**Hand-over after the visit: drop-leaf work table with two drawers**

The customer furnishes period houses. Its buyers sew and mend beside a bed or armchair in small rooms, and want needles, thread and scissors locked away from children. It will take about 60 tables a year.

**Room and size**
- Leaves down, it must stand in a gap 520 mm wide and 500 mm deep, knobs included.
- Leaves up, it must give a work surface of at least 750 x 380 mm.
- Height 650 to 800 mm, for use from ordinary chairs.
- One person carries it upstairs: 13 kg at most.

**Use**
- 20 kg on the fixed top. 5 kg anywhere on one raised leaf, even at its edge, without tipping the table. The leaf's edge may then drop 3 mm at most.
- A seated person sets up a leaf without tools or loose pieces. No open gap may show at the join, raised or hanging, for needles to fall through.
- Two drawers, each with its own lock, at least 270 x 270 x 40 mm inside. Each holds 2 kg and opens to two thirds of its length with a pull of 25 N or less.
- It gets pushed over rugs. Allow 150 N sideways at one foot.
- Heated rooms, 35 to 65% humidity over the year. Nothing may split or jam.

**Looks**
It stands among English furniture of about 1800: dark red-brown, with spiral-carved bedposts, reeded edges and flame-figured fronts. It must look at home there.

**Cost and maker**
The aim is a workshop cost of £950. The maker is a small cabinetmaking shop. Its router can't turn the work while it cuts, and it uses stock cutters only.

The designer's answer:

**What the brief comes down to**

The hard cases are 5 kg at a leaf's edge, 150 N at one foot, and wood that moves with the seasons. Across its grain I allow mahogany 0.7% a year, which takes quarter-sawn, varnished boards: flat-sawn and bare it moves about 1.2%.

**Getting 750 mm out of a 520 mm gap**

1. *Two leaves.* The fixed top is 450 x 430 mm and each leaf is 208 mm wide from its hinge pin. That gives 846 mm open and 460 mm closed. A single leaf would have to be 310 mm wide to reach 750. With 5 kg at its edge the tipping moment would be 49 N x 338 mm = 16.6 N m, against 49 N x 236 mm = 11.6 N m here. The table's weight rights it with about 21 N m, so two leaves leave the larger margin.

2. *A rule joint.* A plain butt joint opens a gap when the leaf hangs. Here the top ends in a 10 mm quarter-round under a 5 mm shoulder, and the leaf has a 10.4 mm cove about the same centre. The hinge pin lies at that centre, 3 mm above the underside. Hanging, the leaf's lip still covers the top's lower edge, with 0.4 mm between them. At 0.7 mm fine needles, about 0.5 mm thick, would fall through.

3. *An 18 mm top.* The joint fills it: 3 + 10 + 5 mm. At 25 mm, top and leaves would gain 0.365 m² x 7 mm x 550 kg/m³ = 1.4 kg and take the table past 13 kg.

**Holding a leaf up**

4. *Swing brackets.* Gate legs would add two spiral legs to four, and those are the dearest pieces. Pull-out slides need about 20 mm of height above the drawers and cut the aprons' upper edges. A maple bracket on an upright pin folds against the apron, behind the leaf. It reaches 126 mm past the hinge, 61% of the leaf.

5. *Its load.* 5 kg at the edge puts 49 x 208 / 115 = 89 N on the bracket; with the leaf's own weight, about 100 N. At 129 mm from the pin that is 12.9 N m. The two bracket knuckles, 30 mm apart, carry it as 430 N each. The end wood beyond the pin shears at 430 / (2 x 5.45 x 14.5) = 2.7 MPa, low for maple.

6. *A wedge under each leaf.* It rises from 2 to 6 mm over 70 mm. The leaf is level with the bracket at 86 degrees, and the bracket's stop is at 96. The last 10 degrees move the bracket about 22 mm along the wedge and lift 1.3 mm, for play and wear. The slope is 3.3 degrees, far below wood's friction angle, so it doesn't slide back.

**Legs that take a shove**

7. *Mahogany, one piece each.* The post is 46 mm square, and every ring and the 44 mm rope come out of that blank. The rope has six strands and tapers to 34 mm. The worst section is the neck, about 33 mm across and 449 mm up: 150 x 449 / 3,500 = 19 MPa, about a quarter of mahogany's bending strength.

8. *Joints that miss each other.* Each apron end has two 50 mm tenons instead of one tall one. In the front posts the rails' mortises fit between and below them with 8 mm of wood left. The thin top rail is dovetailed down into the posts and ties them together.

**Drawers that run and lock**

9. *Size.* The case is 420 x 390 mm over the posts. Each drawer is 306 x 308 mm inside and 46 mm deep, with 0.8 mm of room at each side and above.

10. *Waxed pine to run on.* At two thirds open, drawer and contents weigh 30 N. Their centre is 57 mm in front of the rail's edge and the tail 114 mm behind it, so the tail presses up with 15 N and the rail carries 45 N. At a friction of 0.2 to 0.3 that is a pull of 12 to 18 N. At 0.5, bare, it would be 30 N and miss. Kickers above keep the tail down.

11. *Veneered fronts.* Flame figure looks right with its grain upright. A solid front like that would move 326 x 0.7% = 2.3 mm in width, more than the 1.6 mm of room. So 1 mm of flame veneer lies on a 19 mm core whose grain runs sideways.

12. *Locks.* The bolt rises 6 mm, crosses the 0.8 mm gap and enters the rail above by 5.2 mm. Its slot is 7 mm deep and leaves 10 mm of the top rail.

13. *A catch under each tail.* Without one a drawer can be pulled right out. A full one can fall on a foot, and with the upper one out a child reaches into the locked lower one. So a 13 mm pine block hangs under the tail, 6 mm of it below the rail's upper face. It meets the rail's rear edge at 250 mm, past the 228 mm of two thirds, with 92 mm of drawer still in the case. The tail can rise only 0.8 mm, so the block can't ride over the rail. A jerk of 100 N pulls with 100 x 10 / 7 = 143 N on its two screws, which bite 11 mm into the drawer's back; to be tested with a full drawer. They are driven from below, the upper drawer's with the lower one out, and only a screwdriver releases them.

**Letting the top move**

14. The top's grain runs front to back, so its width changes by about 3 mm a year. Four screws near the middle hold it fast. Four more, 138 mm out, sit in slots with 4 mm of travel.

**How 60 a year are made**

- Legs: sawn square, turned, mortised, then the rope carved in four settings, one from each face. Its valleys narrow to a radius of 1.9 mm at the ankle, which a 3 mm ball cutter reaches.
- Top: two boards dowelled and glued oversize, then flattened and moulded as one panel, so that the edges run through the seam.
- Reeds on top and leaves: arcs and 45 degree quirks that stock cutters give, half from each face.
- Aprons, rails and drawer joints: routed, so tenons, mortises and dovetails have round edges.
- Runners, guides, kickers, cleat, stops and catches: pine strip cut to length; the lower runners are rebated, the kickers slotted, the cleat and catches drilled.
- Brackets and their rails: maple, knuckles cut on edge.
- Knobs: turned mahogany. Keyhole rims: laser-cut from brass sheet and tumbled.
- Drawer bottoms: 6 mm plywood.
- Finish: dark oil stain and varnish; sliding faces waxed, glue faces bare.

**Bought**

Steel table hinges, brass half-mortise locks with a key, 6 x 70 mm steel pins, 8 x 40 mm beech dowels, wood screws.

**Assembly**

1. Pin each bracket to its rail.
2. Glue each side apron between its legs; add runners, kicker and guides; glue and screw on the bracket rail.
3. Join the sides with the back apron and the two lower rails. Drop in the top rail; add cleat and stops.
4. Hang the leaves on the finished top, with a 0.4 mm shim in each rule joint.
5. Set the top on the frame and screw it from below.
6. Fit the wedges to the brackets and glue them to the leaves.
7. Build the drawers. Slide in the upper one and screw on its catch from below, then the lower one and its catch.

**Check against the brief**

- Closed, 520 x 500 mm: met, 460 x 436 mm over the knobs.
- Open, 750 x 380 mm: met, 846 x 430 mm, with rounded leaf corners that clear the rectangle's by 12 mm.
- Height: met, 725 mm. Use from a chair: missed at the front. Only 530 mm is left under the drawer case, 80 mm above a 450 mm seat, and thighs need about 150 mm. Would the buyer take legs 75 mm longer, at the 800 mm limit and high for sewing, or sit at a raised leaf with 210 mm of knee depth, where leaning on the edge with 21 / 0.236 = 89 N tips the table? The longer legs leave thighs only 155 mm, to be tried on a chair first.
- Mass, 13 kg: not shown. It is 11.8 kg by estimate, about 8 kg of it mahogany, and boards 15% heavier would use up the rest; they must be weighed before cutting.
- 20 kg on the top: about 1 MPa of bending in the boards by hand; to be tested.
- 5 kg at a leaf's edge: doesn't tip, 11.6 against about 21 N m. The 3 mm drop is to be tested.
- Leaf set up without tools or loose pieces: met, leaf and bracket stay hinged to the table. Seated: to be tried along with the leg height, as the left bracket's finger hollow lies 330 mm behind the top's front edge.
- No open gap: met when raised, with the round beneath the lip's 0.5 mm of room. Hanging, not yet shown: a 0.4 mm slit stays between lip and round, and fine needles are about 0.5 mm thick. In the driest weeks the top's edge, 27 mm from its hinge screws, draws back 27 x 0.35% = 0.09 mm and the thinner lip follows by 0.04 mm, which makes 0.45 mm. The hinge seats' 0.2 mm of room can widen it further, so the hinges must be screwed down with a 0.4 mm shim in the joint. The slit and the leaf's free turning through the seasons are to be tested.
- Drawers, 270 x 270 x 40 mm: met, 306 x 308 x 46 mm, each with a lock. The lower one isn't yet safe from children: the case is open below, and through the 28 mm between the drawer's tail and the back apron a small hand may reach up and over into it. A pine strip 26 mm deep, glued to the apron behind the drawer, must fill that gap. 2 kg in each: met, 20 N in mid-span bends the 6 mm bottom with 0.8 MPa, and plywood bears over 20 MPa.
- Pull, 25 N: 12 to 18 N by hand, and only while waxed and pulled by both knobs; to be tested.
- 150 N at a foot: 19 MPa in the leg; joints to be tested.
- Seasons: the top has its slots. Drawer sides swell about 0.4 mm of their 0.8 mm. The hanging leaf clears the posts by 2 mm, and the top's shrinkage can take 1.5 mm of that. The drawer fronts are veneered on one face only, across the core's grain; if they pull hollow, they need a backing veneer; if they check, a thinner face veneer. To be tested over a year.
- Looks: spiral legs, reeded edges and flame fronts serve it; the customer judges.
- £950: not costed; carving hours, wood and bought parts have to be priced. Brackets instead of gate legs, pine inside and bought locks and hinges serve it.

Still open: the buyer's answer on the legs, the strip behind the lower drawer, the costing and the tests. The model that follows has neither the longer legs nor the strip, and its release waits for all four.

Trade-offs I accept: nothing latches a hanging leaf, and carving the rope in four settings takes time.

design.py (build123d, millimetres) builds the pieces and their assembly, and ends with product, the parts list, where each made piece names the folder of its shop programs. Its other words: bodies: what moves as one, the first standing still; joins: how the copies of a body hold; joints: a tree, each at 0 in the pose drawn; after: joints that move first; holds_by: the pair that keeps a setting, or hand, or load; stops: copies that meet at the end of a range; order: each copy with the way it comes from, and how far; show: about six seconds of the product at work; carries: the load of its use; yearly: how many are made in a year; spec: the ratings, loads, sizes and flows of such a product.

FILE: design.py
"""Sheraton drop-leaf work table: two drawers, two leaves on rule joints, four rope-twist legs."""
from functools import cache
from math import acos, asin, degrees, radians, tan

from build123d import *


# Case
HEIGHT, TOP_T = 725, 18
CASE_W, CASE_D, POST, POST_L = 420, 390, 46, 196
POMMEL_R, POMMEL_RISE = 24, 3  # the post's lower corners are turned back
TOP_RAIL_T, RAIL_T, OPENING_H = 17, 20, 60
UNDER = HEIGHT - TOP_T
OPENING_W, SPAN = CASE_W - 2 * POST, CASE_D - 2 * POST
LEG_X, LEG_Y = (CASE_W - POST) / 2, (CASE_D - POST) / 2
SILLS = [UNDER - TOP_RAIL_T - OPENING_H - k * (OPENING_H + RAIL_T) for k in (0, 1)]  # what each drawer stands on
TOP_RAIL_D = 70
APRON_T, BACK_SET, RUNNERS_T = 18, 2, (RAIL_T, 12)
APRON_H = UNDER - SILLS[1] + RUNNERS_T[1]
TONGUE_T = 7  # of the lower runner; its groove leaves a ledge under it
HOUSING, RUNNER_W, GUIDE_H, KICKER_W, CLEAT_W = 6, 30, 36, 56, 30
HOUSINGS = [(0, TOP_RAIL_T), *[(z - UNDER, t) for z, t in zip(SILLS, (RUNNERS_T[0], TONGUE_T))]]  # for the kicker and the runners
STOP, STOP_X = (30, 20, 5), 110

# Joints
FIT, END_PLAY = 0.2, 0.5  # room for glue, taken off the tenon or tail, and at each end of a sawn strip
TENON_T, TENON_L, MORTISE_L = 8, 22, 23
APRON_TENON, APRON_TENONS = 50, [z + OPENING_H / 2 - UNDER for z in SILLS]
RAIL_TENON, RAIL_TENONS = 14, (-11, 11)
TAIL_L, TAIL_R, TAIL_SLOPE = 14, 5, 8  # routed dovetails with round backs
RAIL_TAIL, DRAWER_TAIL = (30, 15), (12, 10)  # width and thickness at the tip
CORNER_R = 3.5  # of routed seats

# Top and leaves
TOP_D, SHOULDER_X, SEAM_X = 430, 215, 27
DOWEL_D, DOWEL_L, DOWEL_HOLE, DOWEL_YS = 8, 40, 21, (-160, 0, 160)  # in the seam
DOWEL_FLUTES, DOWEL_FLUTE_R, DOWEL_CHAMFER = 16, 0.4, 1
RULE_R, PIN_Z = 10, 3
RULE_GAP, LIP_GAP, RULE_EASE, HINGE_RELIEF = 0.4, 0.5, 2, 0.6  # room in the rule joint
LEAF_W, LEAF_R = 208, 90
BEAD, REED_R, EDGE_W = 4, 4, 8  # the reeded edge: a wide reed between two beads
QUIRK_ANGLE = 45  # the quirks are vees, and the beads lie one radius of the reed behind its crown
HINGE_Y, HINGE_W = 145, 32
HINGE_T, HINGE_PIN, SHORT_PLATE, LONG_PLATE = 1.6, 3, 34, 46
SHORT_HOLES, LONG_HOLES = [(-12, -9), (-12, 9), (-27, 0)], [(23, -9), (23, 9), (39, 0)]
BARREL_SLOT, BARREL_DEPTH = (40, 7), 6.3

# Leaf brackets
BRACKET_RAIL_T, BRACKET_T, BRACKET_H, BRACKET_L = 18, 17, 75, 140
KNUCKLE, KNUCKLE_PLAY, SOCKET = BRACKET_H / 5, 0.5, 10
BRACKET_NOSE, OGEE_R, GRIP_D, GRIP_DEPTH = 25, 25, 36, 12
PIN_D, PIN_L, PIN_HOLE, BRACKET_SWING = 6, 70, 6.1, 96
WEDGE_X, WEDGE_W, WEDGE_L, WEDGE_RISE = 115, 18, 70, 4  # under each leaf
BRACKET_DROP = 4  # of its upper edge under the top, and the thickness at the wedge's middle
BRACKET_SCREWS = [(y, -BRACKET_H / 2) for y in (40, 115)]
PIVOT_X = (CASE_W - BRACKET_RAIL_T) / 2
APRON_X = CASE_W / 2 - BRACKET_RAIL_T - APRON_T / 2
BACK_Y = CASE_D / 2 - BACK_SET - APRON_T / 2
HOUSING_X = APRON_X - APRON_T / 2 + HOUSING
GUIDE_W = APRON_X - APRON_T / 2 - OPENING_W / 2

# Screws: clearance hole, head, pilot hole and its depth
SCREW_4, SCREW_35, SCREW_3 = (4.5, 8.4, 2.8, 14), (3.9, 7, 2.5, 13), (3.4, 6.3, 2, 15)
FIXED_X, SLOT_X, SLOT_Y, SLOT_PLAY, SCREW_EDGE = 60, 138, 100, 4, 12  # fixings of the top
KICKER_L, CLEAT_L = CASE_D - POST - TOP_RAIL_D - 2 * END_PLAY, 2 * (HOUSING_X - KICKER_W - END_PLAY)
KICKER_X, KICKER_Y, CLEAT_Y = HOUSING_X - KICKER_W / 2, (TOP_RAIL_D - POST) / 2, BACK_Y - (APRON_T + CLEAT_W) / 2
RAIL_SCREW_Y = TOP_RAIL_D - SCREW_EDGE - CASE_D / 2
TOP_SCREWS = [(s * x, y) for s in (-1, 1) for x, y in
              [(FIXED_X, RAIL_SCREW_Y), (FIXED_X, CLEAT_Y), (SLOT_X, KICKER_Y - SLOT_Y), (SLOT_X, KICKER_Y + SLOT_Y)]]

# Drawers
DRAWER_GAP = 0.8
DRAWER_W, DRAWER_H = OPENING_W - 2 * DRAWER_GAP, OPENING_H - DRAWER_GAP
FRONT_T, VENEER_T, SIDE_T, BACK_T = 20, 1, DRAWER_TAIL[1], TAIL_L  # the front counts its veneer
INSIDE_L = 308  # the shut drawer ends on its guides, short of the rear posts
LEAD_IN, LEAD_IN_ANGLE = 1.5, 30  # at the drawer's rear corners
BOTTOM_T, BOTTOM_Z, GROOVE_W, GROOVE_DEPTH, BOTTOM_PLAY, BOTTOM_SCREW_X = 6, 7, 6.5, 5, 0.5, 70
BOTTOM_W, BOTTOM_L = DRAWER_W - 2 * (SIDE_T - GROOVE_DEPTH + BOTTOM_PLAY), INSIDE_L + BACK_T + GROOVE_DEPTH - BOTTOM_PLAY
BACK_Z = BOTTOM_Z + BOTTOM_T
FRONT_TAILS, BACK_TAILS = (10, 29.5, 49), (26, 46)
CATCH, CATCH_SCREW_X = (60, 46, 13), 20  # under the drawer's tail, to meet the rail from behind
KNOB_X = 112
SPIGOT_D, SPIGOT_L, SPIGOT_HOLE = 12, 15, 16
KEYHOLE_D, KEYHOLE_W, KEYHOLE_DROP, KEYHOLE_R, RIM_WALL, SELVAGE = 7, 5, 10.5, 1.6, 1.7, 16
RIM_T = 1.5
LOCK_PLATE, LOCK_BODY, LOCK_LIP, LOCK_ROOM, LOCK_SCREW_X = (64, 36, 1.5), (30, 31, 9), 10, 0.5, 27
BOLT_W, BOLT_T, BOLT_Y, THROW, BOLT_SLOT, BOLT_DEPTH = 16, 4, -5, 6, (24, 7), 7
BOLT_L, BOLT_TAIL, KEY_PIN_D, KEY_PIN_L = 11, (22, 3), 3, 14
KEY_D, KEY_L, KEY_BIT, KEY_BOW, KEY_BOW_WALL = 5, 38, (6, 9, 2.5), (10, 13), 3
KEY_Z = DRAWER_H - SELVAGE
BOLT_SLOT_Y = FRONT_T + BOLT_Y - POST / 2

# Turnings: corners of the outline as radius, height and rounding
ROPE_FOOT, ROPE_HEAD, ROPE_TIP_D, ROPE_D = 90, 403, 34, 44
STRANDS, STRAND_R, LEAD = 6, 9.5, 210
VALLEY_R = 2.5  # the valleys between the strands keep the cutter's round
FOOT = [(9.5, 0, 2), (12, 28, 60), (13.5, 40, 2), (16, 41, 1), (16.5, 44, 0.8), (23.5, 48.5, 2.4), (19, 52, 0.8),
        (23.5, 55.5, 2.4), (13.5, 63, 11), (13, ROPE_FOOT, 0)]
RINGS = [(18, ROPE_HEAD, 0), (18, 416, 15), (16, 422, 0.8), (24, 425.5, 2), (17.5, 429, 0.8), (21.5, 434, 10), (21.5, 443, 8),
         (16, 449, 5), (17, 454.5, 0.8), (22, 455, 1.2), (22, 460, 5), (16, 464.5, 0.8), (26, 469.5, 3.2),
         (16, 474, 0.8), (26, 478.5, 3), (16.5, 483, 0.8), (25, 486.5, 2.2), (18, 490, 0.8), (22, 491.5, 1),
         (22, UNDER - POST_L, 0)]
KNOB = [(15, 0, 0), (15, 4.5, 2.5), (9, 6, 2.5), (9, 11, 2.5), (15.5, 13, 4.5), (15.5, 21.5, 7), (7, 26, 18), (0, 26, 0)]

ON_FLOOR = (Align.CENTER, Align.CENTER, Align.MIN)
HANGING = (Align.CENTER, Align.CENTER, Align.MAX)
UPSIDE_DOWN = Rot(180, 0, 0)


def facing(origin, way, across=(0, 0, 1)):
    """A place whose z points one way and whose x lies across."""
    return Plane(origin, x_dir=across, z_dir=way).location


def outline(corners):
    """A chain of lines with rounded corners."""
    with BuildLine() as line:
        FilletPolyline(*[c[:2] for c in corners], radius=[c[2] for c in corners[1:-1]])
    return line.wire()


def turning(corners):
    """The solid that an outline sweeps about z."""
    with BuildPart() as turned:
        with BuildSketch(Plane.XZ):
            with BuildLine():
                add(outline(corners))
                first, last = corners[0][:2], corners[-1][:2]
                Polyline(*dict.fromkeys([last, (0, last[1]), (0, first[1]), first]))
            make_face()
        revolve(axis=Axis.Z)
    return turned.part


def tenon(height, length=TENON_L, play=FIT):
    """A tenon with round edges, standing on its shoulder."""
    with BuildPart() as part:
        with BuildSketch():
            SlotOverall(height - play, TENON_T - play)
        extrude(amount=length)
    return part.part


def mortise(height):
    return tenon(height, MORTISE_L, 0)


def dovetail(width, thickness, play=FIT):
    """A tail standing on its shoulder: flat at x = 0, its round back toward +x."""
    with BuildPart() as part:
        with BuildSketch(Plane.XY.offset(TAIL_L)):
            RectangleRounded(2 * thickness - play, width - play, TAIL_R - play / 2)
        extrude(amount=TAIL_L, dir=(0, 0, -1), taper=TAIL_SLOPE)
        split(bisect_by=Plane.YZ)
    return part.part


def screw_hole(screw):
    Hole(screw[2] / 2, screw[3])


def rope_section():
    """The strands at the head of the rope."""
    with BuildSketch() as section:
        Circle(ROPE_D / 2 - STRAND_R)
        with PolarLocations(ROPE_D / 2 - STRAND_R, STRANDS):
            Circle(STRAND_R)
        fillet([v for v in section.vertices() if abs(Vector(v).length - ROPE_D / 2) > 1], VALLEY_R)
    return section.face()


def rope_at(z):
    """The size of the rope at a height, as a share of its head's, and its right-handed twist there."""
    down = (ROPE_HEAD - z) / (ROPE_HEAD - ROPE_FOOT)
    return 1 - (1 - ROPE_TIP_D / ROPE_D) * down ** 2, 360 * (z - ROPE_HEAD) / LEAD


@cache
def leg_shaft(stations=45):
    """All that is turned and carved, from the floor to the post."""
    section, sections = rope_section(), []
    for k in range(stations + 1):
        z = ROPE_FOOT + (ROPE_HEAD - ROPE_FOOT) * k / stations
        size, twist = rope_at(z)
        sections.append(Pos(0, 0, z) * Rot(0, 0, twist) * section.scale(size, about=(0, 0, 0)))
    with BuildPart() as shaft:
        loft(sections)
        add(turning([(0, 0, 0), *FOOT]))
        add(turning(RINGS))
    return shaft.part


def pommel():
    """The cone that trims the lower corners of the post."""
    return [(POMMEL_R, UNDER - POST_L, 0), (POST / 2 * 2 ** 0.5 + 0.5, UNDER - POST_L + POMMEL_RISE, 0)]


def leg(side, end):
    """side: -1 left, 1 right; end: -1 front, 1 rear."""
    inner_x, inner_y = -side * POST / 2, -end * POST / 2
    with BuildPart() as part:
        with Locations((0, 0, UNDER)):
            Box(POST, POST, POST_L, align=HANGING)
        add(turning([*pommel(), (POST, UNDER, 0)]), mode=Mode.INTERSECT)
        # mortises for the side apron
        with Locations(*[facing((side * (APRON_X - LEG_X), inner_y, UNDER + z), (0, end, 0)) for z in APRON_TENONS]):
            add(mortise(APRON_TENON), mode=Mode.SUBTRACT)
        if end > 0:  # mortises for the back apron
            with Locations(*[facing((inner_x, BACK_Y - LEG_Y, UNDER + z), (side, 0, 0)) for z in APRON_TENONS]):
                add(mortise(APRON_TENON), mode=Mode.SUBTRACT)
        else:  # twin mortises and a dovetail socket for the front rails
            with Locations(*[facing((inner_x, y, z - RAIL_T / 2), (side, 0, 0)) for y in RAIL_TENONS for z in SILLS]):
                add(mortise(RAIL_TENON), mode=Mode.SUBTRACT)
            with Locations(facing((inner_x, 0, UNDER), (side, 0, 0), (0, 0, -1))):
                add(dovetail(*RAIL_TAIL, 0), mode=Mode.SUBTRACT)
        add(leg_shaft())
    return part.part


def make_front_left_leg():
    return leg(-1, -1)


def make_front_right_leg():
    return leg(1, -1)


def make_rear_left_leg():
    return leg(-1, 1)


def make_rear_right_leg():
    return leg(1, 1)


def apron(length):
    """A board along y, its upper edge at z = 0, with two tenons at each end."""
    with BuildPart() as part:
        Box(APRON_T, length, APRON_H, align=HANGING)
        with Locations(*[facing((0, s * length / 2, z), (0, s, 0)) for s in (-1, 1) for z in APRON_TENONS]):
            add(tenon(APRON_TENON))
    return part.part


def make_back_apron():
    return apron(OPENING_W)


def make_side_apron():
    with BuildPart() as part:
        add(apron(SPAN))
        for z, height in HOUSINGS:
            with Locations((-APRON_T / 2, 0, z)):
                Box(2 * HOUSING, SPAN, height, align=HANGING, mode=Mode.SUBTRACT)
        with Locations(*[facing((APRON_T / 2, y, z), (1, 0, 0)) for y, z in BRACKET_SCREWS]):
            screw_hole(SCREW_4)
    return part.part


def make_bottom_rail():
    with BuildPart() as part:
        Box(OPENING_W, POST, RAIL_T)
        with Locations(*[facing((s * OPENING_W / 2, y, 0), (s, 0, 0)) for s in (-1, 1) for y in RAIL_TENONS]):
            add(tenon(RAIL_TENON))
    return part.part


def bolt_slot():
    with BuildPart() as part:
        with BuildSketch(), Locations((0, BOLT_SLOT_Y)):
            SlotOverall(*BOLT_SLOT)
        extrude(amount=BOLT_DEPTH)
    return part.part


def make_middle_rail():
    with BuildPart() as part:
        add(make_bottom_rail())
        with Locations((0, 0, -RAIL_T / 2)):
            add(bolt_slot(), mode=Mode.SUBTRACT)
    return part.part


def make_top_rail():
    """Its origin lies midway between the tops of the front posts."""
    with BuildPart() as part:
        with Locations((0, (TOP_RAIL_D - POST) / 2, 0)):
            Box(OPENING_W, TOP_RAIL_D, TOP_RAIL_T, align=HANGING)
        with Locations(*[facing((s * OPENING_W / 2, 0, 0), (s, 0, 0), (0, 0, -1)) for s in (-1, 1)]):
            add(dovetail(*RAIL_TAIL))
        with Locations((0, 0, -TOP_RAIL_T)):
            add(bolt_slot(), mode=Mode.SUBTRACT)
        with Locations(*[Pos(s * FIXED_X, RAIL_SCREW_Y + LEG_Y, -TOP_RAIL_T) * UPSIDE_DOWN for s in (-1, 1)]):
            CounterSinkHole(SCREW_4[0] / 2, SCREW_4[1] / 2, counter_sink_angle=90)
    return part.part


def strip(width, length, height):
    with BuildPart() as part:
        Box(width, length, height, align=HANGING)
    return part.part


def make_upper_runner():  # also the lower drawer's kicker
    return strip(RUNNER_W, SPAN - 2 * END_PLAY, RUNNERS_T[0] - FIT)


def make_lower_runner():
    """Its tongue lies in the apron's groove, and its shoulder bears on the ledge below."""
    with BuildPart() as part:
        add(strip(RUNNER_W, SPAN - 2 * END_PLAY, RUNNERS_T[1]))
        with Locations((RUNNER_W / 2, 0, FIT - TONGUE_T)):
            Box(2 * HOUSING, SPAN, RUNNERS_T[1], align=HANGING, mode=Mode.SUBTRACT)
    return part.part


def make_guide():
    return strip(GUIDE_W, SPAN - 2 * END_PLAY, GUIDE_H)


def make_drawer_stop():
    return strip(*STOP)


def make_kicker():
    """Its countersunk slots let the top swell and shrink."""
    hole, head = SCREW_4[:2]
    with BuildPart() as part:
        Box(KICKER_W, KICKER_L, TOP_RAIL_T, align=HANGING)
        for width, depth, taper in ((hole, TOP_RAIL_T, 0), (head, (head - hole) / 2, 45)):
            with BuildSketch(Plane.XY.offset(-TOP_RAIL_T)), Locations(*[(SLOT_X - KICKER_X, s * SLOT_Y) for s in (-1, 1)]):
                SlotCenterToCenter(SLOT_PLAY, width)
            extrude(amount=depth, taper=taper, mode=Mode.SUBTRACT)
    return part.part


def make_cleat():
    with BuildPart() as part:
        Box(CLEAT_L, CLEAT_W, TOP_RAIL_T, align=HANGING)
        with Locations(*[Pos(s * FIXED_X, 0, -TOP_RAIL_T) * UPSIDE_DOWN for s in (-1, 1)]):
            CounterSinkHole(SCREW_4[0] / 2, SCREW_4[1] / 2, counter_sink_angle=90)
    return part.part


def make_bracket_rail():
    """The fixed half of the wooden hinge: three knuckles about z."""
    with BuildPart() as part:
        with BuildSketch():
            Circle(BRACKET_RAIL_T / 2)
            Rectangle(BRACKET_RAIL_T, SPAN / 2 - END_PLAY, align=(Align.CENTER, Align.MIN))
        extrude(amount=-BRACKET_H)
        Hole(PIN_HOLE / 2, PIN_L)  # blind: the table's top shuts the pin in
        with Locations(*[(0, 0, -k * KNUCKLE) for k in (1, 3)]):
            Box(BRACKET_RAIL_T, 2 * SOCKET, KNUCKLE, align=HANGING, mode=Mode.SUBTRACT)
        with Locations(*[facing((BRACKET_RAIL_T / 2, y, z), (1, 0, 0)) for y, z in BRACKET_SCREWS]):
            CounterSinkHole(SCREW_4[0] / 2, SCREW_4[1] / 2, counter_sink_angle=90)
    return part.part


def ogee():
    """What is cut from under the bracket's nose, in y and z."""
    y, z = OGEE_R - BRACKET_L, -BRACKET_NOSE
    with BuildSketch() as waste:
        with BuildLine():
            a = Line((y - 2 * OGEE_R, z), (y - OGEE_R, z))
            b = JernArc(a @ 1, a % 1, OGEE_R, -90)
            c = JernArc(b @ 1, b % 1, OGEE_R, 90)
            Polyline(c @ 1, c @ 1 - (0, OGEE_R), (y - 2 * OGEE_R, z - 3 * OGEE_R), a @ 0)
        make_face()
    return waste.face()


def make_bracket():
    """The swinging half: two knuckles, an ogee end and a hollow for the finger."""
    with BuildPart() as part:
        with BuildSketch(Plane.XY.offset(-BRACKET_DROP)):
            Circle(BRACKET_T / 2)
            Rectangle(BRACKET_T, BRACKET_L, align=(Align.CENTER, Align.MAX))
            Circle(PIN_HOLE / 2, mode=Mode.SUBTRACT)
        extrude(amount=BRACKET_DROP - BRACKET_H)
        with Locations(*[(0, 0, -k * KNUCKLE) for k in (0, 2, 4)]):
            Box(BRACKET_T, 2 * SOCKET, KNUCKLE + KNUCKLE_PLAY, align=HANGING, mode=Mode.SUBTRACT)
        with BuildSketch(Plane.YZ):
            add(ogee())
        extrude(amount=BRACKET_T, both=True, mode=Mode.SUBTRACT)
        with Locations(facing((-BRACKET_T / 2, OGEE_R - BRACKET_L, -BRACKET_NOSE - OGEE_R), (-1, 0, 0))):
            Hole(GRIP_D / 2, GRIP_DEPTH)
    return part.part


def make_leaf_wedge():
    """The bracket runs up its slope until the leaf is level; a further push takes up play and wear."""
    with BuildPart() as part:
        with BuildSketch(Plane.YZ):
            Polygon((WEDGE_L / 2, 0), (-WEDGE_L / 2, 0), *[(s * WEDGE_L / 2, -BRACKET_DROP - s * WEDGE_RISE / 2) for s in (-1, 1)], align=None)
        extrude(amount=WEDGE_W / 2, both=True)
    return part.part


def reeds():
    """The edge's section: x points outward and is 0 at the crown, y rises from the underside."""
    r = BEAD / 2
    with BuildSketch() as section:
        with BuildLine():
            bead = JernArc((-REED_R - r, 0), (1, 0), r, 180 - QUIRK_ANGLE)
            quirk = PolarLine(bead @ 1, r * tan(radians(QUIRK_ANGLE / 2)), direction=bead % 1)
            reed = JernArc((-REED_R, BEAD), (1, 0), REED_R, 90)
            Line(quirk @ 1, reed @ 0)
            Polyline(reed @ 1, (0, TOP_T / 2), (-EDGE_W, TOP_T / 2), (-EDGE_W, 0), bead @ 0)
        make_face()
        mirror(about=Plane.XZ.offset(-TOP_T / 2))
    return section.face()


def hinge_seat(reach):
    """The outline of a hinge plate's seat about the pin."""
    with BuildSketch() as seat:
        RectangleRounded(2 * (reach + FIT), HINGE_W + 2 * FIT, CORNER_R)
    return seat.face()

@cache
def top():
    """The whole top, its underside at z = 0: two dowelled boards, glued up rough and then worked as one panel."""
    half = SHOULDER_X + RULE_R
    pins = [Pos(s * SHOULDER_X, y) * Rot(0, 0, 90 - 90 * s) for s in (-1, 1) for y in (-HINGE_Y, HINGE_Y)]
    with BuildPart() as part:
        Box(2 * half, TOP_D - 2 * EDGE_W, TOP_T, align=ON_FLOOR)
        with BuildSketch(*[facing((0, s * TOP_D / 2, 0), (s, 0, 0), (0, s, 0)) for s in (-1, 1)]):
            add(reeds())  # the rear edge is like the front
        extrude(amount=half, both=True)
        with BuildSketch(Plane.XZ):  # rule joints: a quarter-round under a shoulder
            with BuildLine():
                ease = JernArc((half - RULE_EASE, 0), (1, 0), RULE_EASE, 90)  # the cove sweeps past this edge
                rule = JernArc((half, PIN_Z), (0, 1), RULE_R, 90)
                Line(ease @ 1, rule @ 0)
                Polyline(rule @ 1, (SHOULDER_X, TOP_T), (half + RULE_R, TOP_T), (half + RULE_R, 0), ease @ 0)
            make_face()
            mirror(about=Plane.YZ)
        extrude(amount=TOP_D, both=True, mode=Mode.SUBTRACT)
        with BuildSketch(), Locations(*pins):
            add(hinge_seat(SHORT_PLATE))
        extrude(amount=HINGE_T, mode=Mode.SUBTRACT)
        with BuildSketch(), Locations(*[pin * Pos(RULE_R, 0) for pin in pins]):  # the long plate rises here past level
            add(hinge_seat(RULE_R))
        extrude(amount=HINGE_T + HINGE_RELIEF, mode=Mode.SUBTRACT)
        with BuildSketch(), Locations(*pins):
            SlotOverall(*BARREL_SLOT, rotation=90)
        extrude(amount=BARREL_DEPTH, mode=Mode.SUBTRACT)
        with Locations(*[pin * Pos(x, y) * UPSIDE_DOWN for pin in pins for x, y in SHORT_HOLES]):
            screw_hole(SCREW_35)
        with Locations(*[Pos(x, y) * UPSIDE_DOWN for x, y in TOP_SCREWS]):
            screw_hole(SCREW_4)
    return part.part


def dowel_places():
    return [facing((SEAM_X, y, TOP_T / 2), (1, 0, 0)) for y in DOWEL_YS]

def make_dowel():
    with BuildPart() as part:
        Cylinder(DOWEL_D / 2, DOWEL_L)
        chamfer(part.edges().filter_by(GeomType.CIRCLE), DOWEL_CHAMFER)
        with PolarLocations(DOWEL_D / 2, DOWEL_FLUTES, start_angle=180 / DOWEL_FLUTES):
            Cylinder(DOWEL_FLUTE_R, DOWEL_L, mode=Mode.SUBTRACT)
    return part.part


def top_board(keep):
    with BuildPart() as part:
        add(top())
        split(bisect_by=Plane.YZ.offset(SEAM_X), keep=keep)
        with Locations(*dowel_places()):
            Cylinder(DOWEL_D / 2, 2 * DOWEL_HOLE, mode=Mode.SUBTRACT)
    return part.part


def make_left_top_board():
    return top_board(Keep.BOTTOM)


def make_right_top_board():
    return top_board(Keep.TOP)


def leaf_edge(inset=0, start=LIP_GAP):
    """The three free edges of a leaf, or a line that keeps its distance from them."""
    x, y, r = LEAF_W - inset, TOP_D / 2 - inset, LEAF_R - inset
    return outline([(start, -y, 0), (x, -y, r), (x, y, r), (start, y, 0)])


def make_leaf():
    """Drawn level, its underside at z = 0 and the hinge pin along y, PIN_Z above the origin."""
    cove = RULE_R + RULE_GAP
    with BuildPart() as part:
        with BuildSketch():
            with BuildLine():
                add(leaf_edge(EDGE_W))
                Line((LIP_GAP, EDGE_W - TOP_D / 2), (LIP_GAP, TOP_D / 2 - EDGE_W))
            make_face()
        extrude(amount=TOP_T)
        sweep(facing((LIP_GAP, -TOP_D / 2, 0), (-1, 0, 0), (0, -1, 0)) * reeds(), leaf_edge())
        with BuildSketch(Plane.XZ):  # the cove of the rule joint
            SlotCenterToCenter(2 * PIN_Z, 2 * cove, rotation=90)
        extrude(amount=TOP_D, both=True, mode=Mode.SUBTRACT)
        with BuildSketch(), Locations((0, -HINGE_Y), (0, HINGE_Y)):
            add(hinge_seat(LONG_PLATE))
        extrude(amount=HINGE_T, mode=Mode.SUBTRACT)
        with Locations(*[Pos(x, s * HINGE_Y + y) * UPSIDE_DOWN for s in (-1, 1) for x, y in LONG_HOLES]):
            screw_hole(SCREW_35)
    return part.part


def hinge_plate(way, reach, holes, knuckles):
    """One half of a table hinge, its face at z = 0 and its barrel on the side away from the countersinks."""
    gap, length = PIN_Z + 0.2, HINGE_W / 3
    with BuildPart() as part:
        with Locations((way * (reach + gap) / 2, 0, 0)):
            Box(reach - gap, HINGE_W, HINGE_T, align=ON_FLOOR)
        fillet(part.edges().filter_by(Axis.Z).group_by(Axis.X)[-1 if way > 0 else 0], CORNER_R)
        for k in knuckles:
            wide = length - 0.2 * (k == 0)
            with Locations((way * gap / 2, k * length, 0)):
                Box(gap, wide, HINGE_T, align=ON_FLOOR)
            with Locations((0, k * length, PIN_Z)):
                Cylinder(PIN_Z, wide, rotation=(90, 0, 0))
        with Locations(*[Pos(x, y) * UPSIDE_DOWN for x, y in holes]):
            CounterSinkHole(SCREW_35[0] / 2, SCREW_35[1] / 2, counter_sink_angle=90)
    return part.part


def make_hinge_short_plate():
    with BuildPart() as part:
        add(hinge_plate(-1, SHORT_PLATE, SHORT_HOLES, (-1, 1)))
        with Locations((0, 0, PIN_Z)):
            Cylinder(HINGE_PIN / 2, HINGE_W, rotation=(90, 0, 0))
    return part.part


def make_hinge_long_plate():
    with BuildPart() as part:
        add(hinge_plate(1, LONG_PLATE, LONG_HOLES, (0,)))
        with Locations((0, 0, PIN_Z)):
            Cylinder(HINGE_PIN / 2 + 0.03, HINGE_W, rotation=(90, 0, 0), mode=Mode.SUBTRACT)
    return part.part


def keyhole(wall=0):
    """The keyhole about the key's pin, or the outline that lies a wall's thickness round it."""
    with BuildSketch() as hole:
        Circle(KEYHOLE_D / 2 + wall)
        with Locations((0, -KEYHOLE_DROP / 2)):
            RectangleRounded(KEYHOLE_W + 2 * wall, KEYHOLE_DROP + 2 * wall, KEYHOLE_R + wall)
    return hole.face()


def make_keyhole_rim():
    with BuildPart() as part:
        with BuildSketch():
            add(keyhole(RIM_WALL))
            add(keyhole(), mode=Mode.SUBTRACT)
        extrude(amount=-RIM_T)
    return part.part


def tail_places(y, way, heights):
    """Where the tails stand at both ends of a drawer's front or back."""
    return [facing((s * DRAWER_W / 2, y, z), (0, way, 0), (-s, 0, 0)) for s in (-1, 1) for z in heights]


def pierce_face():
    """The keyhole, the seat of its rim and the holes for the knobs, through veneer and core."""
    face = Plane.XZ.offset(FRONT_T)
    with BuildPart() as waste:
        for wall, depth in ((RIM_WALL + FIT / 2, RIM_T), (0, FRONT_T)):
            with BuildSketch(face), Locations((0, KEY_Z)):
                add(keyhole(wall))
            extrude(amount=-depth)
        with Locations(face), Locations(*[(s * KNOB_X, DRAWER_H / 2) for s in (-1, 1)]):
            Cylinder(SPIGOT_D / 2, SPIGOT_HOLE, align=HANGING)
    return waste.part


def make_veneer():
    """Flame mahogany, its grain upright; the origin is the drawer front's."""
    with BuildPart() as part:
        with Locations((0, -FRONT_T)):
            Box(DRAWER_W, VENEER_T, DRAWER_H, align=(Align.CENTER, Align.MIN, Align.MIN))
        add(pierce_face(), mode=Mode.SUBTRACT)
    return part.part


def make_drawer_front():
    """The core under the veneer. Its origin lies at the middle of the lower inside edge."""
    with BuildPart() as part:
        Box(DRAWER_W, FRONT_T - VENEER_T, DRAWER_H, align=(Align.CENTER, Align.MAX, Align.MIN))
        with Locations(*tail_places(0, -1, FRONT_TAILS)):
            add(dovetail(*DRAWER_TAIL, 0), mode=Mode.SUBTRACT)
        with Locations((0, 0, BOTTOM_Z)):  # groove for the bottom
            Box(DRAWER_W, 2 * GROOVE_DEPTH, GROOVE_W, align=ON_FLOOR, mode=Mode.SUBTRACT)
        for (width, height, depth), room in ((LOCK_PLATE, 0), (LOCK_BODY, LOCK_ROOM)):  # seat of the lock
            with BuildSketch(Plane.XZ), Locations((0, DRAWER_H)):
                RectangleRounded(width + 2 * (FIT + room), 2 * (height + FIT + room), CORNER_R)
            extrude(amount=depth + room, mode=Mode.SUBTRACT)
        with BuildSketch(Plane.XY.offset(DRAWER_H)):  # seat of its lip
            RectangleRounded(LOCK_PLATE[0] + 2 * FIT, 2 * (LOCK_LIP + FIT), CORNER_R)
        extrude(amount=-LOCK_PLATE[2], mode=Mode.SUBTRACT)
        with Locations(*[facing((s * LOCK_SCREW_X, 0, KEY_Z), (0, 1, 0)) for s in (-1, 1)]):
            screw_hole(SCREW_3)
        add(pierce_face(), mode=Mode.SUBTRACT)
    return part.part


def lead_in(side, x, y):
    """What is bevelled off the drawer's rear corner at x, y, so that it can't catch on a guide."""
    with BuildPart() as waste:
        with BuildSketch():
            corners = [(x, y), (x - side * LEAD_IN, y), (x, y - LEAD_IN / tan(radians(LEAD_IN_ANGLE)))]
            Polygon(*corners[::side], align=None)
        extrude(amount=DRAWER_H)
    return waste.part


def drawer_side(side):
    """Its origin lies at the middle of the lower outside edge."""
    with BuildPart() as part:
        with Locations((-side * SIDE_T / 2, 0, 0)):
            Box(SIDE_T, INSIDE_L, DRAWER_H, align=ON_FLOOR)
        for end, heights in ((-1, FRONT_TAILS), (1, BACK_TAILS)):
            with Locations(*[facing((0, end * INSIDE_L / 2, z), (0, end, 0), (-side, 0, 0)) for z in heights]):
                add(dovetail(*DRAWER_TAIL))
        with Locations((-side * SIDE_T, 0, BOTTOM_Z)):
            Box(2 * GROOVE_DEPTH, INSIDE_L + 2 * TAIL_L, GROOVE_W, align=ON_FLOOR, mode=Mode.SUBTRACT)
        add(lead_in(side, 0, INSIDE_L / 2 + TAIL_L), mode=Mode.SUBTRACT)
    return part.part


def make_left_drawer_side():
    return drawer_side(-1)


def make_right_drawer_side():
    return drawer_side(1)


def make_drawer_back():
    with BuildPart() as part:
        with Locations((0, BACK_T / 2, BACK_Z)):
            Box(DRAWER_W, BACK_T, DRAWER_H - BACK_Z, align=ON_FLOOR)
        with Locations(*tail_places(0, 1, BACK_TAILS)):
            add(dovetail(*DRAWER_TAIL, 0), mode=Mode.SUBTRACT)
        add([lead_in(s, s * DRAWER_W / 2, BACK_T) for s in (-1, 1)], mode=Mode.SUBTRACT)
        with Locations(*[Pos(s * CATCH_SCREW_X, BACK_T / 2, BACK_Z) * UPSIDE_DOWN for s in (-1, 1)]):
            screw_hole(SCREW_4)
        with Locations(*[Pos(s * BOTTOM_SCREW_X, BACK_T / 2, BACK_Z) * UPSIDE_DOWN for s in (-1, 1)]):
            screw_hole(SCREW_3)
    return part.part


def make_drawer_bottom():
    """Its origin lies under the middle of the rear edge."""
    with BuildPart() as part:
        Box(BOTTOM_W, BOTTOM_L, BOTTOM_T, align=(Align.CENTER, Align.MAX, Align.MIN))
        with Locations(*[(s * CATCH_SCREW_X, -BACK_T / 2) for s in (-1, 1)]):  # the catch's screws pass through
            Hole(SCREW_4[0] / 2)
        with Locations(*[Pos(s * BOTTOM_SCREW_X, -BACK_T / 2) * UPSIDE_DOWN for s in (-1, 1)]):
            CounterSinkHole(SCREW_3[0] / 2, SCREW_3[1] / 2, counter_sink_angle=90)
    return part.part


def make_drawer_catch():
    """It keeps the drawer from being pulled right out. Its origin is the drawer bottom's."""
    with BuildPart() as part:
        Box(*CATCH, align=(Align.CENTER, Align.MAX, Align.MAX))
        with Locations(*[Pos(s * CATCH_SCREW_X, -BACK_T / 2, -CATCH[2]) * UPSIDE_DOWN for s in (-1, 1)]):
            CounterSinkHole(SCREW_4[0] / 2, SCREW_4[1] / 2, counter_sink_angle=90)
    return part.part


def make_knob():
    with BuildPart() as part:
        add(turning(KNOB))
        Cylinder((SPIGOT_D - FIT) / 2, SPIGOT_L, align=HANGING)
    return part.part


def make_lock_bolt(play=0, travel=0):
    """Withdrawn; its tail stops it inside the case. The origin lies on the key's pin."""
    with BuildPart() as part:
        with Locations((0, BOLT_Y, SELVAGE - BOLT_L)):
            Box(BOLT_W + play, BOLT_T + play, BOLT_L, align=ON_FLOOR)
            Box(BOLT_TAIL[0] + play, BOLT_T + play, BOLT_TAIL[1] + travel, align=ON_FLOOR)
    return part.part


def make_lock_case():
    plate = LOCK_PLATE[2]
    with BuildPart() as part:
        for width, height, depth in (LOCK_PLATE, LOCK_BODY):
            with BuildSketch(Plane.XZ) as face:
                with Locations((0, SELVAGE - height / 2)):
                    Rectangle(width, height)
                fillet(face.vertices().group_by(Axis.Y)[0], CORNER_R)
            extrude(amount=depth)
        with BuildSketch(Plane.XY.offset(SELVAGE)) as lip:
            Rectangle(LOCK_PLATE[0], LOCK_LIP, align=(Align.CENTER, Align.MAX))
            fillet(lip.vertices().group_by(Axis.Y)[0], CORNER_R)
        extrude(amount=-plate)
        add(make_lock_bolt(0.2, THROW), mode=Mode.SUBTRACT)
        with BuildSketch(Plane.XZ.offset(plate)):
            add(keyhole())
        extrude(amount=LOCK_BODY[2], mode=Mode.SUBTRACT)
        with Locations(Plane.XZ):
            Cylinder(KEY_PIN_D / 2, KEY_PIN_L, align=ON_FLOOR)  # the pin that the key turns on
        with Locations(*[facing((s * LOCK_SCREW_X, 0, 0), (0, 1, 0)) for s in (-1, 1)]):
            CounterSinkHole(SCREW_3[0] / 2, SCREW_3[1] / 2, counter_sink_angle=90)
    return part.part


def make_key():
    """A hollow-stemmed key, lying flat."""
    with BuildPart() as part:
        with Locations(facing((0, 0, KEY_D / 2 + FIT), (1, 0, 0), (0, 1, 0))):
            Cylinder(KEY_D / 2, KEY_L, align=ON_FLOOR)
            Box(KEY_BIT[1], KEY_BIT[2], KEY_BIT[0], align=(Align.MIN, Align.CENTER, Align.MIN))
            Cylinder(KEY_PIN_D / 2 + FIT, KEY_PIN_L, align=ON_FLOOR, mode=Mode.SUBTRACT)
        with BuildSketch(), Locations((KEY_L + KEY_BOW[0] - KEY_BOW_WALL / 2, 0)):
            Ellipse(*KEY_BOW)
            Ellipse(*[r - KEY_BOW_WALL for r in KEY_BOW], mode=Mode.SUBTRACT)
        extrude(amount=KEY_D + 2 * FIT)
    return part.part


def make_wood_screw(d, length):
    with BuildPart() as part:
        with BuildSketch(Plane.XZ):
            Polygon((0, 0), (0, -length), (0.04 * d, -length), (d / 2, 1.2 * d - length), (d / 2, -d / 2), (d, 0), align=None)
        revolve(axis=Axis.Z)
    return part.part


def make_bracket_pin():
    with BuildPart() as part:
        Cylinder(PIN_D / 2, PIN_L, align=ON_FLOOR)
        chamfer(part.edges().filter_by(GeomType.CIRCLE), 0.6)
    return part.part


if __name__ == "__main__":
    sides = [Rot(0, 0, 180), Rot(0, 0, 0)]  # left, right
    drawers = [Pos(0, FRONT_T - CASE_D / 2, z) for z in SILLS]  # upper, lower
    pivots = [side * Pos(PIVOT_X, 0, UNDER) for side in sides]
    level = [side * Pos(SHOULDER_X, 0, UNDER) for side in sides]
    hanging = [place * Pos(0, 0, PIN_Z) * Rot(0, 90, 0) * Pos(0, 0, -PIN_Z) for place in level]
    short_plates, long_plates = ([p * Pos(0, y) for p in places for y in (-HINGE_Y, HINGE_Y)] for places in (level, hanging))
    locks = [drawer * Pos(0, 0, KEY_Z) for drawer in drawers]
    forward = Rot(90, 0, 0)

    side_apron, guide, kicker, stop = make_side_apron(), make_guide(), make_kicker(), make_drawer_stop()
    upper_runner, lower_runner = make_upper_runner(), make_lower_runner()
    bracket_rail, bracket, pin, leaf = make_bracket_rail(), make_bracket(), make_bracket_pin(), make_leaf()
    wedge, dowel, veneer = make_leaf_wedge(), make_dowel(), make_veneer()
    short_plate, long_plate = make_hinge_short_plate(), make_hinge_long_plate()
    front, back, bottom, catch = make_drawer_front(), make_drawer_back(), make_drawer_bottom(), make_drawer_catch()
    left_side, right_side = make_left_drawer_side(), make_right_drawer_side()
    knob, rim, lock, bolt = make_knob(), make_keyhole_rim(), make_lock_case(), make_lock_bolt()
    long_screw, hinge_screw = make_wood_screw(4, 30), make_wood_screw(3.5, 12)
    bottom_screw, lock_screw = make_wood_screw(3, 20), make_wood_screw(3, 12)

    assembly = Compound(children=[
        Pos(-LEG_X, -LEG_Y) * make_front_left_leg(),  # Front left leg-1
        Pos(LEG_X, -LEG_Y) * make_front_right_leg(),  # Front right leg-1
        Pos(-LEG_X, LEG_Y) * make_rear_left_leg(),  # Rear left leg-1
        Pos(LEG_X, LEG_Y) * make_rear_right_leg(),  # Rear right leg-1
        *[side * Pos(APRON_X, 0, UNDER) * side_apron for side in sides],  # Side apron
        Pos(0, BACK_Y, UNDER) * Rot(0, 0, 90) * make_back_apron(),  # Back apron-1
        Pos(0, -LEG_Y, UNDER) * make_top_rail(),  # Top rail-1
        Pos(0, -LEG_Y, SILLS[0] - RAIL_T / 2) * make_middle_rail(),  # Middle rail-1
        Pos(0, -LEG_Y, SILLS[1] - RAIL_T / 2) * make_bottom_rail(),  # Bottom rail-1
        *[side * Pos(HOUSING_X - RUNNER_W / 2, 0, SILLS[0]) * upper_runner for side in sides],  # Upper runner
        *[side * Pos(HOUSING_X - RUNNER_W / 2, 0, SILLS[1]) * lower_runner for side in sides],  # Lower runner
        *[side * Pos((OPENING_W + GUIDE_W) / 2, 0, z + GUIDE_H) * guide for side in sides for z in SILLS],  # Guide
        *[Pos(0, KICKER_Y) * side * Pos(KICKER_X, 0, UNDER) * kicker for side in sides],  # Kicker
        Pos(0, CLEAT_Y, UNDER) * make_cleat(),  # Cleat-1
        *[drawer * Pos(x, STOP[1] / 2, STOP[2]) * stop for drawer in drawers for x in (-STOP_X, STOP_X)],  # Drawer stop
        *[pivot * bracket_rail for pivot in pivots],  # Bracket rail
        *[pivot * bracket for pivot in pivots],  # Bracket
        *[pivot * Pos(0, 0, -PIN_L) * pin for pivot in pivots],  # Bracket pin
        *[pivot * facing((BRACKET_RAIL_T / 2, y, z), (1, 0, 0)) * long_screw for pivot in pivots for y, z in BRACKET_SCREWS],  # Bracket screw
        Pos(0, 0, UNDER) * make_left_top_board(),  # Left top board-1
        Pos(0, 0, UNDER) * make_right_top_board(),  # Right top board-1
        *[Pos(0, 0, UNDER) * place * dowel for place in dowel_places()],  # Dowel
        *[Pos(x, y, UNDER - TOP_RAIL_T) * UPSIDE_DOWN * long_screw for x, y in TOP_SCREWS],  # Top screw
        *[place * leaf for place in hanging],  # Leaf
        *[place * Pos(WEDGE_X, 0) * wedge for place in hanging],  # Leaf wedge
        *[place * short_plate for place in short_plates],  # Hinge short plate
        *[place * long_plate for place in long_plates],  # Hinge long plate
        *[place * Pos(x, y) * UPSIDE_DOWN * hinge_screw for place in short_plates for x, y in SHORT_HOLES],  # Hinge screw
        *[place * Pos(x, y) * UPSIDE_DOWN * hinge_screw for place in long_plates for x, y in LONG_HOLES],  # Leaf screw
        *[drawer * front for drawer in drawers],  # Drawer front
        *[drawer * veneer for drawer in drawers],  # Veneer
        *[drawer * Pos(-DRAWER_W / 2, INSIDE_L / 2) * left_side for drawer in drawers],  # Left drawer side
        *[drawer * Pos(DRAWER_W / 2, INSIDE_L / 2) * right_side for drawer in drawers],  # Right drawer side
        *[drawer * Pos(0, INSIDE_L) * back for drawer in drawers],  # Drawer back
        *[drawer * Pos(0, INSIDE_L + BACK_T, BOTTOM_Z) * bottom for drawer in drawers],  # Drawer bottom
        *[drawer * Pos(s * BOTTOM_SCREW_X, INSIDE_L + BACK_T / 2, BOTTOM_Z) * UPSIDE_DOWN * bottom_screw for drawer in drawers for s in (-1, 1)],  # Bottom screw
        *[drawer * Pos(0, INSIDE_L + BACK_T, BOTTOM_Z) * catch for drawer in drawers],  # Drawer catch
        *[drawer * Pos(s * CATCH_SCREW_X, INSIDE_L + BACK_T / 2, BOTTOM_Z - CATCH[2]) * UPSIDE_DOWN * long_screw for drawer in drawers for s in (-1, 1)],  # Catch screw
        *[drawer * Pos(s * KNOB_X, -FRONT_T, DRAWER_H / 2) * forward * knob for drawer in drawers for s in (-1, 1)],  # Knob
        *[place * Pos(0, -FRONT_T) * forward * rim for place in locks],  # Keyhole rim
        *[place * lock for place in locks],  # Lock case
        *[place * bolt for place in locks],  # Lock bolt
        *[place * facing((s * LOCK_SCREW_X, 0, 0), (0, 1, 0)) * lock_screw for place in locks for s in (-1, 1)],  # Lock screw
        drawers[0] * Pos(0, INSIDE_L / 4, BACK_Z) * make_key(),  # Key-1
    ])


def copies(name, each, k):
    """The k-th lot (from 1) of a piece's copies."""
    return [f"{name}-{each * (k - 1) + i + 1}" for i in range(each)]


def put(names, way, travel):
    return {"put": [names] if isinstance(names, str) else names, "from": way, "travel": travel}

def side_frame(k, name, out):
    inward = [-out, 0, 0]
    return [{"group": f"{name} hinge", "steps": [{"put": [f"Bracket rail-{k}"]}, put(f"Bracket-{k}", [0, -out, 0], 30), put(f"Bracket pin-{k}", UP, 70)]},
            {"group": f"{name} side", "steps": [
                {"put": [f"Side apron-{k}"]}, put(f"Front {name} leg-1", FRONT, 30), put(f"Rear {name} leg-1", REAR, 30),
                put([f"Upper runner-{k}", f"Lower runner-{k}", f"Kicker-{k}"], inward, 30), put(copies("Guide", 2, k), inward, 40),
                put(f"@{name} hinge", [out, 0, 0], 30), put(copies("Bracket screw", 2, k), [out, 0, 0], 40)]}]


def hang_leaf(k, out):
    hinges = [put(list(pair), DOWN, 20) for pair in zip(copies("Hinge short plate", 2, k), copies("Hinge long plate", 2, k))]
    return [*hinges, put(copies("Hinge screw", 6, k), DOWN, 20), put(f"Leaf-{k}", [out, 0, 0], 30), put(copies("Leaf screw", 6, k), [-out, 0, 0], 20)]


def catch_steps(k):
    """From below, once the drawer is in."""
    return [put(f"Drawer catch-{k}", DOWN, 110), put(copies("Catch screw", 2, k), DOWN, 40)]


def drawer_steps(k):
    return [{"put": [f"Drawer front-{k}"]}, put(f"Veneer-{k}", FRONT, 10), put(f"Keyhole rim-{k}", FRONT, 10), put(copies("Knob", 2, k), FRONT, 25),
            put([f"Lock case-{k}", f"Lock bolt-{k}"], REAR, 25), put(copies("Lock screw", 2, k), REAR, 20),
            put(f"Left drawer side-{k}", LEFT, 20), put(f"Drawer back-{k}", RIGHT, 20), put(f"Right drawer side-{k}", RIGHT, 20),
            put(f"Drawer bottom-{k}", REAR, BOTTOM_L + 10), put(copies("Bottom screw", 2, k), DOWN, 30), *[put("Key-1", UP, 60)] * (k == 1)]


LEFT, RIGHT, FRONT, REAR, UP, DOWN = [-1, 0, 0], [1, 0, 0], [0, -1, 0], [0, 1, 0], [0, 0, 1], [0, 0, -1]
SIDES, DRAWERS = [(1, "left", -1), (2, "right", 1)], [(1, "upper"), (2, "lower")]
DRAWER_L = FRONT_T + INSIDE_L + BACK_T
DRAWER_OPEN = DRAWER_L - CATCH[1] - POST  # the catch meets the rail
LEAF_DOWN = -round(degrees((SHOULDER_X - PIN_Z - CASE_W / 2) / (POST_L + PIN_Z)), 2)  # it leans on the posts
LEAF_UP = 90 + round(degrees(asin(LIP_GAP / (TOP_T - PIN_Z))), 1)  # past level, so that the bracket swings freely
BRACKET_LEVEL = round(degrees(acos(BRACKET_T / 2 / (SHOULDER_X + WEDGE_X - WEDGE_W / 2 - PIVOT_X))), 1)  # it meets the wedge of the level leaf
WOODS = {"mahogany": ["Front left leg", "Front right leg", "Rear left leg", "Rear right leg", "Side apron", "Back apron", "Top rail",
                      "Middle rail", "Bottom rail", "Left top board", "Right top board", "Leaf", "Drawer front", "Veneer", "Knob"],
         "pine": ["Upper runner", "Lower runner", "Guide", "Kicker", "Cleat", "Drawer stop", "Drawer catch", "Left drawer side", "Right drawer side", "Drawer back"],
         "maple": ["Bracket rail", "Bracket", "Leaf wedge"], "plywood": ["Drawer bottom"]}
WAXED = ["Upper runner", "Lower runner", "Guide", "Kicker", "Left drawer side", "Right drawer side"]
FINISHES = {**dict.fromkeys(WOODS["mahogany"], "rosewood stain"), **dict.fromkeys(WAXED, "waxed pine")}
HINGE = {"bought": "drop-leaf table hinge 32 x 80, steel", "material": "mild steel", "finish": "blackened steel"}
LOCK = {"bought": "half-mortise drawer lock 64 x 36, 16 to the pin", "material": "brass", "finish": "brass"}

product = {
    "name": "Drop-leaf work table with two drawers",
    "yearly": 60,

    "pieces": {
        **{name: {"folder": name.lower().replace(" ", "_"), "material": wood, "finish": FINISHES.get(name, wood)} for wood, names in WOODS.items() for name in names},
        "Keyhole rim": {"folder": "keyhole_rim", "material": "brass C260", "finish": "brass"},
        "Hinge short plate": {**HINGE, "grams": 16}, "Hinge long plate": {**HINGE, "grams": 18},
        "Lock case": {**LOCK, "grams": 50}, "Lock bolt": {**LOCK, "grams": 7},
        "Key": {"bought": "hollow-stem cabinet key 56", "material": "mild steel", "finish": "steel", "grams": 12},
        "Dowel": {"bought": "wood dowel 8 x 40, beech, fluted", "material": "beech", "finish": "beech", "grams": 1.34},
        "Bracket pin": {"bought": "ISO2338 6x70"},
        "Bracket screw": {"bought": "WOOD 4x30"}, "Top screw": {"bought": "WOOD 4x30"},
        "Hinge screw": {"bought": "WOOD 3.5x12"}, "Leaf screw": {"bought": "WOOD 3.5x12"},
        "Bottom screw": {"bought": "WOOD 3x20"}, "Catch screw": {"bought": "WOOD 4x30"}, "Lock screw": {"bought": "WOOD 3x12"},
    },
    "bodies": {
        "frame": ["Front left leg-1"],
        **{f"{name} leaf": [f"Leaf-{k}", f"Leaf wedge-{k}", *copies("Hinge long plate", 2, k), *copies("Leaf screw", 6, k)] for k, name, _ in SIDES},
        **{f"{name} bracket": [f"Bracket-{k}"] for k, name, _ in SIDES},
        **{f"{name} drawer": [c for step in drawer_steps(k) + catch_steps(k) for c in step["put"] if "bolt" not in c] for k, name in DRAWERS},
        **{f"{name} bolt": [f"Lock bolt-{k}"] for k, name in DRAWERS},
    },
    "joins": [
        *[[a, b, "glue"] for k, name, _ in SIDES for a, b in [
            *[(f"Front {name} leg-1", rail) for rail in (f"Side apron-{k}", "Top rail-1", "Middle rail-1", "Bottom rail-1")],
            *[(f"Rear {name} leg-1", board) for board in (f"Side apron-{k}", "Back apron-1")],
            *[(f"Side apron-{k}", c) for c in (f"Upper runner-{k}", f"Lower runner-{k}", *copies("Guide", 2, k), f"Kicker-{k}", f"Bracket rail-{k}")]]],
        *[[c, rail, "glue"] for k, rail in ((1, "Middle rail-1"), (2, "Bottom rail-1")) for c in copies("Drawer stop", 2, k)],
        ["Cleat-1", "Back apron-1", "glue"], ["Left top board-1", "Right top board-1", "glue"],
        *[[c, f"{hand} top board-1", "glue"] for c in copies("Dowel", len(DOWEL_YS), 1) for hand in ("Left", "Right")],
        *[[f"Leaf wedge-{k}", f"Leaf-{k}", "glue"] for k in (1, 2)],
        *[[f"{hand} drawer side-{k}", f"Drawer {end}-{k}", "glue"] for k in (1, 2) for hand in ("Left", "Right") for end in ("front", "back")],
        *[[c, f"Drawer front-{k}", "glue"] for k in (1, 2) for c in (f"Veneer-{k}", *copies("Knob", 2, k), f"Keyhole rim-{k}")],
        ["Key-1", "Drawer bottom-1", "rests"],  # kept in the unlocked drawer, and taken out for use
    ],
    "joints": [
        *[{"name": f"{name} leaf", "type": "hinge", "on": "frame", "moves": f"{name} leaf", "at": [out * SHOULDER_X, 0, UNDER + PIN_Z],
           "axis": [0, -out, 0], "range": [LEAF_DOWN, LEAF_UP], "holds_by": [f"Leaf wedge-{k}", f"Bracket-{k}"]} for k, name, out in SIDES],
        *[{"name": f"{name} bracket", "type": "hinge", "on": "frame", "moves": f"{name} bracket", "at": [out * PIVOT_X, 0, UNDER - BRACKET_H / 2],
           "axis": UP, "range": [0, BRACKET_SWING], "after": {f"{name} leaf": LEAF_UP}} for _, name, out in SIDES],
        *[{"name": f"{name} drawer", "type": "slide", "on": "frame", "moves": f"{name} drawer", "at": [0, -CASE_D / 2, SILLS[k - 1] + DRAWER_H / 2],
           "axis": FRONT, "range": [0, DRAWER_OPEN]} for k, name in DRAWERS],
        *[{"name": f"{name} bolt", "type": "slide", "on": f"{name} drawer", "moves": f"{name} bolt", "at": [0, BOLT_SLOT_Y - LEG_Y, SILLS[k - 1] + DRAWER_H],
           "axis": UP, "range": [0, THROW], "holds_by": [f"Lock case-{k}", f"Lock bolt-{k}"]} for k, name in DRAWERS],
    ],
    "stops": [
        *[{"joint": f"{name} leaf", "at": LEAF_DOWN, "between": [f"Leaf-{k}", f"Front {name} leg-1"]} for k, name, _ in SIDES],
        *[{"joint": f"{name} leaf", "at": LEAF_UP, "between": [f"Leaf-{k}", f"{name.title()} top board-1"]} for k, name, _ in SIDES],
        *[{"joint": f"{name} bracket", "at": BRACKET_SWING, "between": [f"Bracket-{k}", f"Bracket rail-{k}"]} for k, name, _ in SIDES],
        *[{"joint": f"{name} drawer", "at": 0, "between": [f"Drawer front-{k}", f"Drawer stop-{2 * k}"]} for k, name in DRAWERS],
        *[{"joint": f"{name} drawer", "at": DRAWER_OPEN, "between": [f"Drawer catch-{k}", f"{rail} rail-1"]}
          for (k, name), rail in zip(DRAWERS, ("Middle", "Bottom"))],
    ],
    "order": [
        *side_frame(*SIDES[0]), *side_frame(*SIDES[1]),
        {"put": ["@left side"]}, put(["Back apron-1", "Middle rail-1", "Bottom rail-1"], RIGHT, 30), put("@right side", RIGHT, 30),
        put("Top rail-1", UP, 30), put("Cleat-1", UP, 30), put(copies("Drawer stop", 4, 1), UP, 10),
        {"group": "top", "steps": [{"put": ["Left top board-1"]}, put(copies("Dowel", len(DOWEL_YS), 1), RIGHT, 30), put("Right top board-1", RIGHT, 30),
                                   *hang_leaf(1, -1), *hang_leaf(2, 1)]},
        put("@top", UP, LEAF_W + 10), put(copies("Top screw", len(TOP_SCREWS), 1), DOWN, 40),
        put(copies("Leaf wedge", 2, 1), DOWN, LEAF_W - WEDGE_X + WEDGE_W),  # fitted to the brackets once the top is on
        *[step for k, name in DRAWERS for step in ({"group": f"{name} drawer", "steps": drawer_steps(k)}, put(f"@{name} drawer", FRONT, DRAWER_L + 10), *catch_steps(k))],
    ],
    "show": [
        {"move": {"left leaf": LEAF_UP, "right leaf": LEAF_UP}, "seconds": 1.5},
        {"move": {"left bracket": BRACKET_LEVEL, "right bracket": BRACKET_LEVEL}, "seconds": 1},
        {"move": {"left leaf": 90, "right leaf": 90}, "seconds": 0.5},
        {"move": {"upper drawer": 130, "lower drawer": 230}, "seconds": 1.5},
        {"move": {"upper drawer": 0, "lower drawer": 0}, "seconds": 1.5},
    ],
    "carries": [{"on": ["Left top board-1", "Right top board-1"], "newtons": 200},
                {"on": ["Drawer bottom-1"], "newtons": 20}, {"on": ["Drawer bottom-2"], "newtons": 20}],
    "spec": {"size": [2 * (SHOULDER_X + TOP_T - PIN_Z), None, HEIGHT],
             "loads": [{"on": f"Bracket-{k}", "newtons": 100, "way": DOWN, "at": [out * PIVOT_X, -out * BRACKET_L, UNDER - BRACKET_DROP]}
                       for k, _, out in SIDES]},
}
